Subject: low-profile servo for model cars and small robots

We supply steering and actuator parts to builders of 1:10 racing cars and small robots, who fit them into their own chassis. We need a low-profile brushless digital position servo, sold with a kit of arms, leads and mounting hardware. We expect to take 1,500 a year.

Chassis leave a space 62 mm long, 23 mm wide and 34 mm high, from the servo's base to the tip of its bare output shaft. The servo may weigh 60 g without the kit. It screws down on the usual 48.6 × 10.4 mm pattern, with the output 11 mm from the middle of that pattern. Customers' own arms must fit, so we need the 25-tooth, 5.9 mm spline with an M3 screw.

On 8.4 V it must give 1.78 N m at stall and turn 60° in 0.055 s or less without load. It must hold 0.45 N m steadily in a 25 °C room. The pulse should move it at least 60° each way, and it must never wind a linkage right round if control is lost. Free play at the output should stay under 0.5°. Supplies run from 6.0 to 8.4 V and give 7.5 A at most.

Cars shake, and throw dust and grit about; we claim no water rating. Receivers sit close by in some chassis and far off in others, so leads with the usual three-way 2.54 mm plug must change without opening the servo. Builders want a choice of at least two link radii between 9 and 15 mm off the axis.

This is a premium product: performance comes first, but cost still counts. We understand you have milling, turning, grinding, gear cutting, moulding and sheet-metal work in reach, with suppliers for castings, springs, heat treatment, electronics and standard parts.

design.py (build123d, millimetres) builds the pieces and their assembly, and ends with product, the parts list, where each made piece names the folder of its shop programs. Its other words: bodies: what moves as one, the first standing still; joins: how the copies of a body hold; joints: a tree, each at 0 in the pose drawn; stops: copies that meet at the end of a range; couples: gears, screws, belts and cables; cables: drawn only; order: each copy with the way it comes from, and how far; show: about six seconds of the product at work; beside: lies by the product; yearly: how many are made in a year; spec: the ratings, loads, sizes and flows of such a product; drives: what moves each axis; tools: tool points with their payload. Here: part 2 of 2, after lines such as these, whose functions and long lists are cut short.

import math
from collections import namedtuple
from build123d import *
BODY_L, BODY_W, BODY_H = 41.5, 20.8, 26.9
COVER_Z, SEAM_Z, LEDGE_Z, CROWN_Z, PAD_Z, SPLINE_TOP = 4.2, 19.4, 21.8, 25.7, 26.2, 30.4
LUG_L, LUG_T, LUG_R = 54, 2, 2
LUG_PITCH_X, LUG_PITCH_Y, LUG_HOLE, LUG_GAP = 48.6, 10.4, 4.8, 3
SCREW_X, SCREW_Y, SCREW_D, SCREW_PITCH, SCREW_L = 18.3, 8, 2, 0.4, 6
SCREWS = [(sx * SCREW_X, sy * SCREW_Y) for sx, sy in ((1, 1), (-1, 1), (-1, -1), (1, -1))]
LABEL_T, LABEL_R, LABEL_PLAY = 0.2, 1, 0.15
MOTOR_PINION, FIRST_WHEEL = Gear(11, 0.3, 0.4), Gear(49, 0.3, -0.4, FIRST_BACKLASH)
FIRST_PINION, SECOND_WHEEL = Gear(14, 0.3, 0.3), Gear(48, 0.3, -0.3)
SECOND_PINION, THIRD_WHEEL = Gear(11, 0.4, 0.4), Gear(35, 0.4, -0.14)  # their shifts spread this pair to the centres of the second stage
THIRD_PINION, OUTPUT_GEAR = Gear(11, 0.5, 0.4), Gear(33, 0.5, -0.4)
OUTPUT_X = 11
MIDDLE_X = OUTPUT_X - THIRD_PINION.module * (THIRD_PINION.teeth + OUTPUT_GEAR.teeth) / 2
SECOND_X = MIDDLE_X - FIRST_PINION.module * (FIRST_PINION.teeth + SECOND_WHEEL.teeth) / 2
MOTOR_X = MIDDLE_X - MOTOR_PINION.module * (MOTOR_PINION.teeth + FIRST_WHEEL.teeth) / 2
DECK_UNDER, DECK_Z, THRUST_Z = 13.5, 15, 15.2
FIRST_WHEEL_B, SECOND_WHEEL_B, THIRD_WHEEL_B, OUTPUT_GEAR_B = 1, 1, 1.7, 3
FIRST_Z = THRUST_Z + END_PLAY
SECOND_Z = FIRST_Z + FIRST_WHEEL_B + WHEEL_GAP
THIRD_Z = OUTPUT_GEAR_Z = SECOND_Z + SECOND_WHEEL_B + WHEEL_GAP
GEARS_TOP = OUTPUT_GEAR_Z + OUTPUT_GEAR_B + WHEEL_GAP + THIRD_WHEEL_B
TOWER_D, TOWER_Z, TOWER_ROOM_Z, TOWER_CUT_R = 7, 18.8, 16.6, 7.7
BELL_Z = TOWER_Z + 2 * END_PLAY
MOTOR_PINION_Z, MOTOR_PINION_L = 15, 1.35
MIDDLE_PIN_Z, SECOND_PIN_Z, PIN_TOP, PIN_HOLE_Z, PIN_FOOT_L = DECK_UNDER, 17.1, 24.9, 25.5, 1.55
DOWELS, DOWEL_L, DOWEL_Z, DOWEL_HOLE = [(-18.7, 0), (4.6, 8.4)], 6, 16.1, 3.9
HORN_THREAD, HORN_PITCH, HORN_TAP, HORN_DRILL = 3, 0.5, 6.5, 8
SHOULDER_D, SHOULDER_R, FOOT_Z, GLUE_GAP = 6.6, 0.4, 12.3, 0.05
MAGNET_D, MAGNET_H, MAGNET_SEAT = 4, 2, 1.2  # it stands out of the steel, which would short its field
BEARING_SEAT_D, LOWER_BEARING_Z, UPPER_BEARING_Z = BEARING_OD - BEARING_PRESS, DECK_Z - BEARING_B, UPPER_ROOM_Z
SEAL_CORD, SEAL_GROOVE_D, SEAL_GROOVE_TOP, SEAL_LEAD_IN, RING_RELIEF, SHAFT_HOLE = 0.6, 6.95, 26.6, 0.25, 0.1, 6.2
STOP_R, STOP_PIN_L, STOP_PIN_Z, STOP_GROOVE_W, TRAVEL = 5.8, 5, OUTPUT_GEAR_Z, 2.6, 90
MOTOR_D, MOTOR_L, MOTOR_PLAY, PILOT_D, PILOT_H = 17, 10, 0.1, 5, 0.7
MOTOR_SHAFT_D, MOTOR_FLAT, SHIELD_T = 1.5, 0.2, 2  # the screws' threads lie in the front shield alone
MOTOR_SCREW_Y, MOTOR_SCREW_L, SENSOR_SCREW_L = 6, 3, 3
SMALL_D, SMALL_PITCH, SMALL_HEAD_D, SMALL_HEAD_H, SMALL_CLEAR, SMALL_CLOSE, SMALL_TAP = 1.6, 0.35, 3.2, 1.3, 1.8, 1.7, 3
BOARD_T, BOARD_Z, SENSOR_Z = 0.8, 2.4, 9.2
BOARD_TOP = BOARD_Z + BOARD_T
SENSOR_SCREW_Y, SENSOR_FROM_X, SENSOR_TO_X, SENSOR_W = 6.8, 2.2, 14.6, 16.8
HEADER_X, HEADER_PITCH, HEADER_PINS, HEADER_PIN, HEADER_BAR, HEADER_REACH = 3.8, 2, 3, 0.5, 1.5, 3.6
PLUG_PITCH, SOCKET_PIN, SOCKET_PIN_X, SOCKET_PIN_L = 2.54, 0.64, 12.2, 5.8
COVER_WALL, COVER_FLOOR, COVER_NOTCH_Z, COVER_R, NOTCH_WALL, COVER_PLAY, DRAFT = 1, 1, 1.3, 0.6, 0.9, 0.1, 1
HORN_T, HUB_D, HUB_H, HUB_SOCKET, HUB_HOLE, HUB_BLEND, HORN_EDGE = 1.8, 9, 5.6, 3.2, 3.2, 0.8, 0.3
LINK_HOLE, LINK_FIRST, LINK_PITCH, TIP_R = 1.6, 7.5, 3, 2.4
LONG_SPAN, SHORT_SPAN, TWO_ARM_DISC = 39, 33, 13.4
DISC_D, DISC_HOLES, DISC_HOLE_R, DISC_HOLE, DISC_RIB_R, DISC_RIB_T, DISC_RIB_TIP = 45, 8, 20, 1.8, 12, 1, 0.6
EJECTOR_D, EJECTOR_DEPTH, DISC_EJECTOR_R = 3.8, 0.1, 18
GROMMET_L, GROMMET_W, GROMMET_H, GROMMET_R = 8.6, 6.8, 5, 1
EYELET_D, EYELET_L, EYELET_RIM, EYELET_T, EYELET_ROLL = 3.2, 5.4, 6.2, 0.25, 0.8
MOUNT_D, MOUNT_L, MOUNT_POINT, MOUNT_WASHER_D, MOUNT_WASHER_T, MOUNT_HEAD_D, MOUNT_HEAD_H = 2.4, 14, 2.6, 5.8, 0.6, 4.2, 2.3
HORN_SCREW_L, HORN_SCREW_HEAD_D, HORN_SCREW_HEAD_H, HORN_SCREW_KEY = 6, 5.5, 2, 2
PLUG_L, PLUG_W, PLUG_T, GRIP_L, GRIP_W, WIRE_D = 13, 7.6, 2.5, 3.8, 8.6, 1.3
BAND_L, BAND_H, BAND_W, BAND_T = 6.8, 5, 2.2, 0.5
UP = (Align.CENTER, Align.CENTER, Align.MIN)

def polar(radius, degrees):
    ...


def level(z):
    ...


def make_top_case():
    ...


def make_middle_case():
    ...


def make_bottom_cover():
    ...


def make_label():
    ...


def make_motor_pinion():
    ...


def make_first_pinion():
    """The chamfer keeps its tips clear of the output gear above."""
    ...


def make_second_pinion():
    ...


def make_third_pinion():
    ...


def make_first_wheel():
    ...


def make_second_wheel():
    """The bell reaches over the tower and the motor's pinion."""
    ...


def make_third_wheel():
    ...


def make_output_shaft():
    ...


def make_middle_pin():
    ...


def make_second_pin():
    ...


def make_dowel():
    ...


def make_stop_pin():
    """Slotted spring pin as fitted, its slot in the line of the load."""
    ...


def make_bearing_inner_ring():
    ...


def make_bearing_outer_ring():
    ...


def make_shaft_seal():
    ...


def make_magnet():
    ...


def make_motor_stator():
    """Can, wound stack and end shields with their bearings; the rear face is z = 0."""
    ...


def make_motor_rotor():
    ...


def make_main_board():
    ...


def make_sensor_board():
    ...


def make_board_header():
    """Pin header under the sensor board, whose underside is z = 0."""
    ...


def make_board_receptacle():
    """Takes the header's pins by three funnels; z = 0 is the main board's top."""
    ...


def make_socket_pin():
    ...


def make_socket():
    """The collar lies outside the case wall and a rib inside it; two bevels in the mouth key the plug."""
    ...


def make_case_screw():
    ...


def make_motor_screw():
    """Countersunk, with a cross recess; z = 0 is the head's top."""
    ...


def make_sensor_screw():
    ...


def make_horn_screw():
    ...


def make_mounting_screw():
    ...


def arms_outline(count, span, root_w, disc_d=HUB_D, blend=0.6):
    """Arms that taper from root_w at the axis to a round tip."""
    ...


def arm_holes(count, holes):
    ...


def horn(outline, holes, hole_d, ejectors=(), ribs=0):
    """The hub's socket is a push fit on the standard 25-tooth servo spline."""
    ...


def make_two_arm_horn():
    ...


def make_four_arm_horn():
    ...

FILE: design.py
def make_six_arm_horn():
    return horn(arms_outline(6, SHORT_SPAN, 9), arm_holes(6, 3), LINK_HOLE)


def make_disc_horn():
    holes, ejectors = ([polar(r, (k + start) * 360 / DISC_HOLES) for k in range(DISC_HOLES)] for r, start in ((DISC_HOLE_R, 0), (DISC_EJECTOR_R, 0.5)))
    with BuildSketch() as disc:
        Circle(DISC_D / 2)
    return horn(disc.sketch, holes, DISC_HOLE, ejectors, ribs=DISC_HOLES)


# ---- Mounting hardware and leads


def make_grommet():
    """Its waist fills a lug's hole and slot, and its bore takes an eyelet."""
    flange = (GROMMET_H - LUG_T) / 2
    with BuildPart() as grommet:
        with BuildSketch(Plane.XY, level(flange + LUG_T)):
            RectangleRounded(GROMMET_L, GROMMET_W, GROMMET_R)
        extrude(amount=flange)
        fillet(grommet.edges().group_by(Axis.Z)[0] + grommet.edges().group_by(Axis.Z)[-1], HORN_EDGE)
        with BuildSketch(level(flange)):
            Circle(LUG_HOLE / 2)
            Rectangle(LUG_GAP, GROMMET_W / 2 - HORN_EDGE, align=(Align.CENTER, Align.MAX))
        extrude(amount=LUG_T)
        Cylinder(EYELET_D / 2, GROMMET_H, align=UP, mode=Mode.SUBTRACT)
    return grommet.part


def make_eyelet():
    """A drawn tube whose rim is rolled outward."""
    tube, rim = (EYELET_D - EYELET_T) / 2, (EYELET_RIM - EYELET_T) / 2
    with BuildPart() as eyelet:
        with BuildSketch(Plane.XZ):
            with BuildLine():
                FilletPolyline((tube, EYELET_L), (tube, EYELET_T / 2), (rim, EYELET_T / 2), (rim, EYELET_ROLL), radius=0.6)
                offset(amount=EYELET_T / 2)
            make_face()
        revolve()
    return eyelet.part


def make_plug():
    """Three-way servo plug, from the wires' end along x; its latches are on top and its keying bevels below."""
    with BuildPart() as plug:
        with BuildSketch(Plane.YZ) as section:
            Rectangle(PLUG_W, PLUG_T)
            chamfer(section.vertices().group_by(Axis.Y)[0], 0.5)
        extrude(amount=PLUG_L)
        Box(GRIP_L, GRIP_W, PLUG_T, align=(Align.MIN, Align.CENTER, Align.CENTER))
        with GridLocations(0, PLUG_PITCH, 1, 3):
            with Locations((PLUG_L, 0, 0)):
                Box(2 * (SOCKET_PIN_L + 0.5), SOCKET_PIN + 0.2, SOCKET_PIN + 0.2, mode=Mode.SUBTRACT)
            Cylinder(WIRE_D / 2 + 0.1, 2 * GRIP_L, rotation=(0, 90, 0), mode=Mode.SUBTRACT)
            with Locations((7.3, 0, PLUG_T / 2)):
                Box(1, 1.7, 1.2, mode=Mode.SUBTRACT)
            with Locations((4.8, -0.7, PLUG_T / 2), (4.8, 0.7, PLUG_T / 2)):
                Box(4, 0.3, 0.8, mode=Mode.SUBTRACT)
    return plug.part


def make_lead_band():
    with BuildPart() as band:
        with BuildSketch(Plane.YZ):
            with Locations((0, BAND_H / 2)):
                RectangleRounded(BAND_L, BAND_H, 1.4)
                RectangleRounded(BAND_L - 2 * BAND_T, BAND_H - 2 * BAND_T, 1.4 - BAND_T, mode=Mode.SUBTRACT)
        extrude(amount=BAND_W / 2, both=True)
    return band.part


# ---- Where things lie

SERVO = Location((0, 0, BODY_W / 2), (90, 0, 0))
SPLINE_WAY = (0, -1, 0)


def in_servo(x, y, z, turn=0, flip=False):
    return SERVO * Location((x, y, z), (180 * flip, 0, turn))


def point(x, y, z):
    return [round(v, 3) for v in in_servo(x, y, z).position]


def meshing(driven, driven_angle, driver, toward):
    """The angle of a gear whose teeth fall into those of another, seen from which it lies in the direction toward."""
    return toward + 180 + (180 + (toward - driven_angle) * driven.teeth) / driver.teeth


THIRD_TURN = meshing(OUTPUT_GEAR, 0, THIRD_PINION, 180)
SECOND_TURN = meshing(THIRD_WHEEL, THIRD_TURN, SECOND_PINION, 180)
FIRST_TURN = meshing(SECOND_WHEEL, SECOND_TURN, FIRST_PINION, 0)
ROTOR_TURN = meshing(FIRST_WHEEL, FIRST_TURN, MOTOR_PINION, 180)


def lying_screw(x, y, heading, head_d, d, reach):
    lean = math.atan((head_d - d) / 2 / reach)
    return Pos(x, y, head_d / 2 * math.cos(lean)) * Rot(0, 0, heading) * Rot(90 - math.degrees(lean), 0, 0)


GROMMETS = [(13.3, -80.2, -2), (26.9, -80.8, -2), (12.4, -93.8, -2), (26.8, -94.2, -2)]
EYELETS = [(-22.4, -78.4), (-11.3, -78.8), (-23, -90.3), (-11.4, -91)]
MOUNTING_SCREWS = [(62, -104.5, 1.5), (73.9, -104, 2.5), (86.8, -103.3, -0.5), (101.9, -102.7, -2.5)]
SHORT_PLUGS = [Location((121, -15.2, PLUG_T / 2), (0, 0, 177)), Pos(160.4, -14.7, PLUG_T / 2) * Rot(0, 0, -4) * Rot(180, 0, 0)]
PLUG_LEAN = 15
LEANING_Z = (GRIP_W * math.cos(math.radians(PLUG_LEAN)) + PLUG_T * math.sin(math.radians(PLUG_LEAN))) / 2
LONG_PLUGS = [Pos(x, y, LEANING_Z) * Rot(0, 0, turn) * Rot(90 + PLUG_LEAN, 0, 0) for x, y, turn in ((70.2, -13.5, -2), (67.6, -17.4, -8))]
BAND_AT = (60.7, -15.1, 0)
SHORT_RUN = [(131, -13.7, 0), (141, -13.9, 0), (151, -13.8, 0)]  # x, y and heading along the middle core
FOLDED_RUN = [(60.7, -13, 180), (47, -8.5, 170), (42.4, -12.8, 270), (48, -17.4, 0), (60.7, -17.2, 0), (77, -21.8, -9), (82.4, -18.6, 90), (78, -16, 176),
              (60.7, -14.4, 178), (47.6, -9.9, 165), (43.8, -12.8, 270), (48, -16, 0), (60.7, -15.8, 0)]


def heading(degrees):
    return [round(v, 3) for v in (*polar(1, degrees), 0)]


def plug_end(place, core, way):
    """Where a core leaves (way -1) or enters (way 1) a plug."""
    return ["case", [round(v, 2) for v in (place * Pos(1, core * PLUG_PITCH, 0)).position], [round(way * v, 3) for v in place.x_axis.direction]]


def lead_cores():
    short = [[plug_end(SHORT_PLUGS[0], -k, -1), *(["case", [x, y + k * WIRE_D, WIRE_D / 2], heading(a)] for x, y, a in SHORT_RUN), plug_end(SHORT_PLUGS[1], -k, 1)] for k in (-1, 0, 1)]
    folded = [[plug_end(LONG_PLUGS[0], k, -1), *(["case", [x, y, BAND_H / 2 + k * WIRE_D], heading(a)] for x, y, a in FOLDED_RUN), plug_end(LONG_PLUGS[1], k, 1)] for k in (-1, 0, 1)]
    return [{"d": WIRE_D, "finish": "black plastic", "through": through} for through in short + folded]


if __name__ == "__main__":
    case_screw, motor_screw, sensor_screw, dowel, plug = make_case_screw(), make_motor_screw(), make_sensor_screw(), make_dowel(), make_plug()
    inner_ring, outer_ring, socket_pin = make_bearing_inner_ring(), make_bearing_outer_ring(), make_socket_pin()
    grommet, eyelet, mounting_screw = make_grommet(), make_eyelet(), make_mounting_screw()
    assembly = Compound(children=[
        SERVO * make_middle_case(),  # Middle case-1
        SERVO * make_top_case(),  # Top case-1
        SERVO * make_bottom_cover(),  # Bottom cover-1
        in_servo(0, 0, PAD_Z - LABEL_T) * make_label(),  # Label-1
        *[in_servo(x, y, LEDGE_Z) * case_screw for x, y in SCREWS],  # Top screw
        *[in_servo(x, y, COVER_NOTCH_Z, flip=True) * case_screw for x, y in SCREWS],  # Bottom screw
        *[in_servo(x, y, DOWEL_Z) * dowel for x, y in DOWELS],  # Dowel
        in_servo(MIDDLE_X, 0, MIDDLE_PIN_Z) * make_middle_pin(),  # Middle pin-1
        in_servo(SECOND_X, 0, SECOND_PIN_Z) * make_second_pin(),  # Second pin-1
        in_servo(MOTOR_X, 0, DECK_UNDER - MOTOR_L) * make_motor_stator(),  # Motor stator-1
        in_servo(MOTOR_X, 0, DECK_UNDER - MOTOR_L, ROTOR_TURN) * make_motor_rotor(),  # Motor rotor-1
        *[in_servo(MOTOR_X, y, DECK_Z) * motor_screw for y in (-MOTOR_SCREW_Y, MOTOR_SCREW_Y)],  # Motor screw
        in_servo(MOTOR_X, 0, MOTOR_PINION_Z, ROTOR_TURN) * make_motor_pinion(),  # Motor pinion-1
        in_servo(MIDDLE_X, 0, FIRST_Z, FIRST_TURN) * make_first_wheel(),  # First wheel-1
        in_servo(MIDDLE_X, 0, FIRST_Z, FIRST_TURN) * make_first_pinion(),  # First pinion-1
        in_servo(SECOND_X, 0, SECOND_Z, SECOND_TURN) * make_second_wheel(),  # Second wheel-1
        in_servo(SECOND_X, 0, BELL_Z, SECOND_TURN) * make_second_pinion(),  # Second pinion-1
        in_servo(MIDDLE_X, 0, GEARS_TOP - THIRD_WHEEL_B, THIRD_TURN) * make_third_wheel(),  # Third wheel-1
        in_servo(MIDDLE_X, 0, THIRD_Z, THIRD_TURN) * make_third_pinion(),  # Third pinion-1
        in_servo(OUTPUT_X, 0, FOOT_Z) * make_output_shaft(),  # Output shaft-1
        in_servo(OUTPUT_X + STOP_R, 0, STOP_PIN_Z) * make_stop_pin(),  # Stop pin-1
        in_servo(OUTPUT_X, 0, FOOT_Z + MAGNET_SEAT - MAGNET_H) * make_magnet(),  # Magnet-1
        *[in_servo(OUTPUT_X, 0, z) * inner_ring for z in (LOWER_BEARING_Z, UPPER_BEARING_Z)],  # Bearing inner ring
        *[in_servo(OUTPUT_X, 0, z) * outer_ring for z in (LOWER_BEARING_Z, UPPER_BEARING_Z)],  # Bearing outer ring
        in_servo(OUTPUT_X, 0, SEAL_GROOVE_TOP - SEAL_CORD / 2) * make_shaft_seal(),  # Shaft seal-1
        in_servo(0, 0, BOARD_Z) * make_main_board(),  # Main board-1
        in_servo(0, 0, SENSOR_Z) * make_sensor_board(),  # Sensor board-1
        *[in_servo(OUTPUT_X, y, SENSOR_Z, flip=True) * sensor_screw for y in (-SENSOR_SCREW_Y, SENSOR_SCREW_Y)],  # Sensor screw
        in_servo(HEADER_X, 0, SENSOR_Z) * make_board_header(),  # Board header-1
        in_servo(HEADER_X, 0, BOARD_TOP) * make_board_receptacle(),  # Board receptacle-1
        SERVO * make_socket(),  # Socket-1
        *[in_servo(0, k * PLUG_PITCH, 0) * socket_pin for k in (-1, 0, 1)],  # Socket pin
        Location((-11.4, -55.1, 0), (0, 0, -0.5)) * make_two_arm_horn(),  # Two-arm horn-1
        Location((39.3, -57.5, 0), (0, 0, 1)) * make_four_arm_horn(),  # Four-arm horn-1
        Location((88.6, -60, 0), (0, 0, 1)) * make_six_arm_horn(),  # Six-arm horn-1
        Location((133.7, -60.7, 0), (0, 0, 26)) * make_disc_horn(),  # Disc horn-1
        lying_screw(44.8, -95.8, -4, HORN_SCREW_HEAD_D, HORN_THREAD, 0.94 * HORN_SCREW_L) * make_horn_screw(),  # Horn screw-1
        *[Location((x, y, 0), (0, 0, turn)) * grommet for x, y, turn in GROMMETS],  # Grommet
        *[Pos(x, y, 0) * eyelet for x, y in EYELETS],  # Eyelet
        *[lying_screw(x, y, turn, MOUNT_WASHER_D, MOUNT_D, MOUNT_L - MOUNT_POINT) * mounting_screw for x, y, turn in MOUNTING_SCREWS],  # Mounting screw
        *[place * plug for place in SHORT_PLUGS + LONG_PLUGS],  # Plug
        Pos(*BAND_AT) * make_lead_band(),  # Lead band-1
    ])

FRONT, BACK = list(SPLINE_WAY), [-v for v in SPLINE_WAY]
MOTOR = "brushless servo motor 17 x 10, 8.4 V 16 W, rated 1.9 A, 6.5 A peak, 0.6 ohm, 3550 rpm/V, 4 poles, Hall sensors, thermistor, shaft 1.5 with flat"
BEARING = "ball bearing MR106 6 x 10 x 2.5"
SOCKET = "three-way servo socket with collar, 2.54 mm pitch, angled, 3 A, 7 A peak"
GEAR_STEEL, CASE_ALLOY, HORN_PLASTIC = "case-hardening steel 16MnCr5", "aluminium 6061-T6", "PA6-GF30"


def copies(name, count):
    return [f"{name}-{k + 1}" for k in range(count)]


def made(name, material, finish, **more):
    return {name: {"folder": name.lower().replace(" ", "_").replace("-", "_"), "material": material, "finish": finish, **more}}


def thread(male, d, pitch, start, end):
    return {"male": male, "d": d, "pitch": pitch, "from": list(start), "to": list(end)}


def case_screw_entry(finish):
    return {"bought": "button head socket screw M2 x 6", "material": "steel", "finish": finish, "grams": 0.2, "threads": [thread(True, SCREW_D, SCREW_PITCH, (0, 0, 0), (0, 0, -SCREW_L))]}


def hinge(name, x, z, **more):
    return {"name": name, "type": "hinge", "on": "case", "moves": name, "at": point(x, 0, z), "axis": FRONT, **more}


def mesh(follows, drive, small, large, between):
    return {"follows": follows, "drive": drive, "ratio": -large.teeth / small.teeth, "between": between}


def put(names, way, travel=20):
    return {"put": names, "from": way, "travel": travel}


KIT = ["Two-arm horn-1", "Four-arm horn-1", "Six-arm horn-1", "Disc horn-1", "Horn screw-1", *copies("Grommet", 4), *copies("Eyelet", 4), *copies("Mounting screw", 4),
       *copies("Plug", 4), "Lead band-1"]

product = {
    "name": "Low-profile brushless digital servo with its kit",
    "yearly": 1500,
    "pieces": {
        **made("Middle case", CASE_ALLOY, "black anodised"),
        **made("Top case", CASE_ALLOY, "black anodised"),
        **made("Bottom cover", HORN_PLASTIC, "black plastic"),
        **made("Label", "PC", "grey plastic"),
        **made("Motor pinion", "brass C360", "brass"),
        **made("First wheel", "brass C360", "brass"),
        **made("First pinion", GEAR_STEEL, "steel"),
        **made("Second wheel", GEAR_STEEL, "steel"),
        **made("Second pinion", GEAR_STEEL, "steel"),
        **made("Third wheel", GEAR_STEEL, "steel"),
        **made("Third pinion", GEAR_STEEL, "steel"),
        **made("Output shaft", GEAR_STEEL, "steel"),
        **made("Middle pin", "bearing steel 100Cr6", "steel"),
        **made("Second pin", "bearing steel 100Cr6", "steel"),
        **made("Main board", "FR4", "green"),
        **made("Sensor board", "FR4", "green"),
        **made("Two-arm horn", HORN_PLASTIC, "black plastic"),
        **made("Four-arm horn", HORN_PLASTIC, "black plastic"),
        **made("Six-arm horn", HORN_PLASTIC, "black plastic"),
        **made("Disc horn", HORN_PLASTIC, "black plastic"),
        "Top screw": case_screw_entry("nickel"),
        "Bottom screw": case_screw_entry("blackened steel"),
        "Motor screw": {"bought": "countersunk screw M1.6 x 3, cross recess, ISO 7046", "material": "steel", "finish": "zinc steel", "grams": 0.05,
                        "threads": [thread(True, SMALL_D, SMALL_PITCH, (0, 0, -1), (0, 0, -MOTOR_SCREW_L))]},
        "Sensor screw": {"bought": "ISO7045 M1.6x3"},
        "Dowel": {"bought": "ISO2338 2x6"},
        "Stop pin": {"bought": "slotted spring pin ISO 8752 2 x 5, heavy duty, 2.82 kN", "material": "spring steel", "finish": "oiled spring steel", "grams": 0.07},
        "Motor stator": {"bought": MOTOR, "material": "steel, copper", "finish": "nickel", "grams": 8.8,
                         "threads": [thread(False, SMALL_D, SMALL_PITCH, (0, y, MOTOR_L), (0, y, MOTOR_L - SHIELD_T)) for y in (-MOTOR_SCREW_Y, MOTOR_SCREW_Y)]},
        "Motor rotor": {"bought": MOTOR, "material": "steel shaft with neodymium magnet", "finish": "steel", "grams": 2},
        "Bearing inner ring": {"bought": BEARING, "material": "bearing steel", "finish": "steel", "grams": 0.22},
        "Bearing outer ring": {"bought": BEARING, "material": "bearing steel", "finish": "steel", "grams": 0.36},
        "Shaft seal": {"bought": "ORING 6x0.6"},
        "Magnet": {"bought": "encoder magnet 4 x 2, neodymium N35H, magnetised across, with a flat at the north pole", "material": "neodymium", "finish": "nickel", "grams": 0.17},
        "Board header": {"bought": "pin header 1x3, 2 mm pitch, straight", "material": "brass pins in pbt", "finish": "black plastic", "grams": 0.06},
        "Board receptacle": {"bought": "pin header, female 1x3, 2 mm pitch, 4.3 mm high", "material": "bronze contacts in pbt", "finish": "black plastic", "grams": 0.07},
        "Socket": {"bought": SOCKET, "material": "pbt, glass-filled", "finish": "black plastic", "grams": 0.5},
        "Socket pin": {"bought": SOCKET, "material": "brass, gold flash", "finish": "gold", "grams": 0.04},
        "Horn screw": {"bought": "low head socket screw M3 x 6, DIN 7984", "material": "steel", "finish": "blackened steel", "grams": 0.6,
                       "threads": [thread(True, HORN_THREAD, HORN_PITCH, (0, 0, 0), (0, 0, -HORN_SCREW_L))]},
        "Grommet": {"bought": "square servo mounting grommet 8.6 x 6.8 x 5, bore 3.2", "material": "rubber NBR", "finish": "black rubber", "grams": 0.2},
        "Eyelet": {"bought": "servo mounting eyelet 3.2 x 5.4, brass", "material": "brass", "finish": "#6b6360 metal", "grams": 0.17},
        "Mounting screw": {"bought": "washer head tapping screw 2.4 x 14", "material": "steel", "finish": "nickel", "grams": 0.6,
                           "threads": [thread(True, MOUNT_D, -1, (0, 0, -4), (0, 0, -MOUNT_L))]},
        "Plug": {"bought": "three-way servo plug, 2.54 mm pitch, crimped on its lead", "material": "pbt with brass contacts", "finish": "black plastic", "grams": 0.45},
        "Lead band": {"bought": "rubber band 2 x 0.5", "material": "rubber", "finish": "black rubber", "grams": 0.03},
    },
    "bodies": {
        "case": ["Middle case-1"],
        "output": ["Output shaft-1", "Stop pin-1", "Magnet-1", *copies("Bearing inner ring", 2)],  # the rings are a sliding fit, and the shaft's shoulders locate them
        "third gear": ["Third wheel-1", "Third pinion-1"],
        "second gear": ["Second wheel-1", "Second pinion-1"],
        "first gear": ["First wheel-1", "First pinion-1"],
        "rotor": ["Motor rotor-1", "Motor pinion-1"],
    },
    # The case, motor and sensor screws also get threadlocker, the gears grease, and the motor's can a heat-conducting paste in its pocket
    "joins": [
        *([name, "Middle case-1", "press"] for name in ("Middle pin-1", "Second pin-1", *copies("Dowel", 2), "Bearing outer ring-1")),
        ["Bearing outer ring-2", "Top case-1", "press"],
        ["Stop pin-1", "Output shaft-1", "press"],
        *([f"{stage} wheel-1", f"{stage} pinion-1", "press"] for stage in ("First", "Second", "Third")),
        ["Motor pinion-1", "Motor rotor-1", "glue"],  # the flat drives it, and retaining compound keeps it on
        ["Magnet-1", "Output shaft-1", "glue"],
        ["Label-1", "Top case-1", "glue"],
        *([name, "Main board-1", "solder"] for name in ("Motor stator-1", "Board receptacle-1", *copies("Socket pin", 3))),
        ["Board header-1", "Sensor board-1", "solder"],
    ],
    # The pulse moves the output 67.5 degrees each way
    "joints": [hinge("output", OUTPUT_X, UPPER_BEARING_Z, range=[-TRAVEL, TRAVEL]), hinge("third gear", MIDDLE_X, THIRD_Z + 2), hinge("second gear", SECOND_X, TOWER_Z + 1),
               hinge("first gear", MIDDLE_X, FIRST_Z + 1), hinge("rotor", MOTOR_X, DECK_UNDER)],
    "stops": [{"joint": "output", "at": end, "between": ["Stop pin-1", "Top case-1"]} for end in (-TRAVEL, TRAVEL)],
    "couples": [
        mesh("third gear", "output", THIRD_PINION, OUTPUT_GEAR, ["Third pinion-1", "Output shaft-1"]),
        mesh("second gear", "third gear", SECOND_PINION, THIRD_WHEEL, ["Second pinion-1", "Third wheel-1"]),
        mesh("first gear", "second gear", FIRST_PINION, SECOND_WHEEL, ["First pinion-1", "Second wheel-1"]),
        mesh("rotor", "first gear", MOTOR_PINION, FIRST_WHEEL, ["Motor pinion-1", "First wheel-1"]),
    ],
    # At 8.4 V the motor runs 29,800 rpm free and gives 17.4 mN m at the controller's limit of 6.5 A; through 146:1 at 70% that is 60 degrees in 0.049 s and 1.78 N m.
    # The speed is that without load. The rated torque takes 1.9 A and loses 2.7 W in the warm winding: in a room at 25 C the case settles at about 60 C and the winding at 75.
    # A stall is cut back within a second, and whenever the winding passes 110 C. The free play at the output is about 0.45 degrees.
    "drives": [{"joint": "output", "by": ["Motor stator-1", "Motor rotor-1"], "rated": 0.5, "peak": 1.78, "speed": 1224, "brake": False}],
    "tools": [{"on": "Output shaft-1", "at": point(OUTPUT_X + LINK_FIRST + 3 * LINK_PITCH, 0, SPLINE_TOP - HUB_SOCKET + HUB_H - HORN_T / 2), "payload_kg": 3}],
    # Supply: 6.0 to 8.4 V, 6.5 A at stall, from the receiver by either lead to the socket (ground, supply, signal), whose pins stand in the main board.
    # 3.3 V, about 25 mA: the main board's regulator, for the controller, the current amplifier, the motor's Hall sensors and the angle sensor.
    # Motor: six MOSFETs on the main board, to its three phase pins; its five Hall pins and its thermistor's pin stand in the same board.
    # Braking: a suppressor diode clamps the supply under 15 V; the controller reads the supply, and shorts the windings when it rises.
    # Angle sensor: on the sensor board under the magnet, by the three-pin header and its receptacle to the controller's 12-bit converter.
    # The magnet's flat puts the sensor's wrap opposite the middle of the travel; the exact centre is stored by four pads under the main board before the cover goes on.
    # No brake, fan or stop button: the controller cuts the bridge on the shunt's current, the winding's temperature and its own.
    "cables": lead_cores(),
    "beside": KIT,
    "order": [
        {"put": ["Middle case-1"]},
        put(["Middle pin-1", "Second pin-1", *copies("Dowel", 2)], FRONT),
        {"group": "motor", "steps": [{"put": ["Motor stator-1", "Motor rotor-1"]}, put(["Motor pinion-1"], FRONT, 5)]},
        put(["@motor"], BACK),
        put(copies("Motor screw", 2), FRONT),
        {"group": "sensor", "steps": [{"put": ["Sensor board-1"]}, put(["Board header-1"], BACK, 5)]},
        put(["@sensor"], BACK),
        put(copies("Sensor screw", 2), BACK),
        {"group": "controller", "steps": [{"put": ["Main board-1"]}, put(["Socket-1", *copies("Socket pin", 3)], FRONT, 5), put(["Board receptacle-1"], FRONT, 8)]},
        put(["@controller"], BACK),
        *({"group": f"{stage.lower()} gear", "steps": [{"put": [f"{stage} wheel-1"]}, put([f"{stage} pinion-1"], way, 8)]} for stage, way in (("First", FRONT), ("Second", FRONT), ("Third", BACK))),
        {"group": "output", "steps": [{"put": ["Output shaft-1"]}, put(["Magnet-1"], BACK, 5), put(["Stop pin-1"], FRONT, 14)]},
        put(["Bearing inner ring-1", "Bearing outer ring-1"], FRONT),
        put(["@first gear"], FRONT),
        put(["@second gear"], FRONT),
        put(["@output"], FRONT),
        put(["@third gear"], FRONT),
        {"group": "top", "steps": [{"put": ["Top case-1"]}, put(["Shaft seal-1"], BACK, 10), put(["Bearing inner ring-2", "Bearing outer ring-2"], BACK, 10)]},
        put(["@top"], FRONT),
        put(copies("Top screw", 4), FRONT),
        put(["Bottom cover-1"], BACK),
        put(copies("Bottom screw", 4), BACK),
        put(["Label-1"], FRONT),
        put(KIT, [0, 0, 1]),
    ],
    "show": [{"move": {"output": angle}, "seconds": seconds} for angle, seconds in ((67.5, 1), (-67.5, 1.6), (30, 1), (-30, 0.8), (60, 0.9), (0, 0.7))],
    # The mass is the servo's, without its kit.
    "spec": {"grams": 51, "volts": 8.4, "loads": [{"joint": "output", "newton_metres": 1.78}]},
}
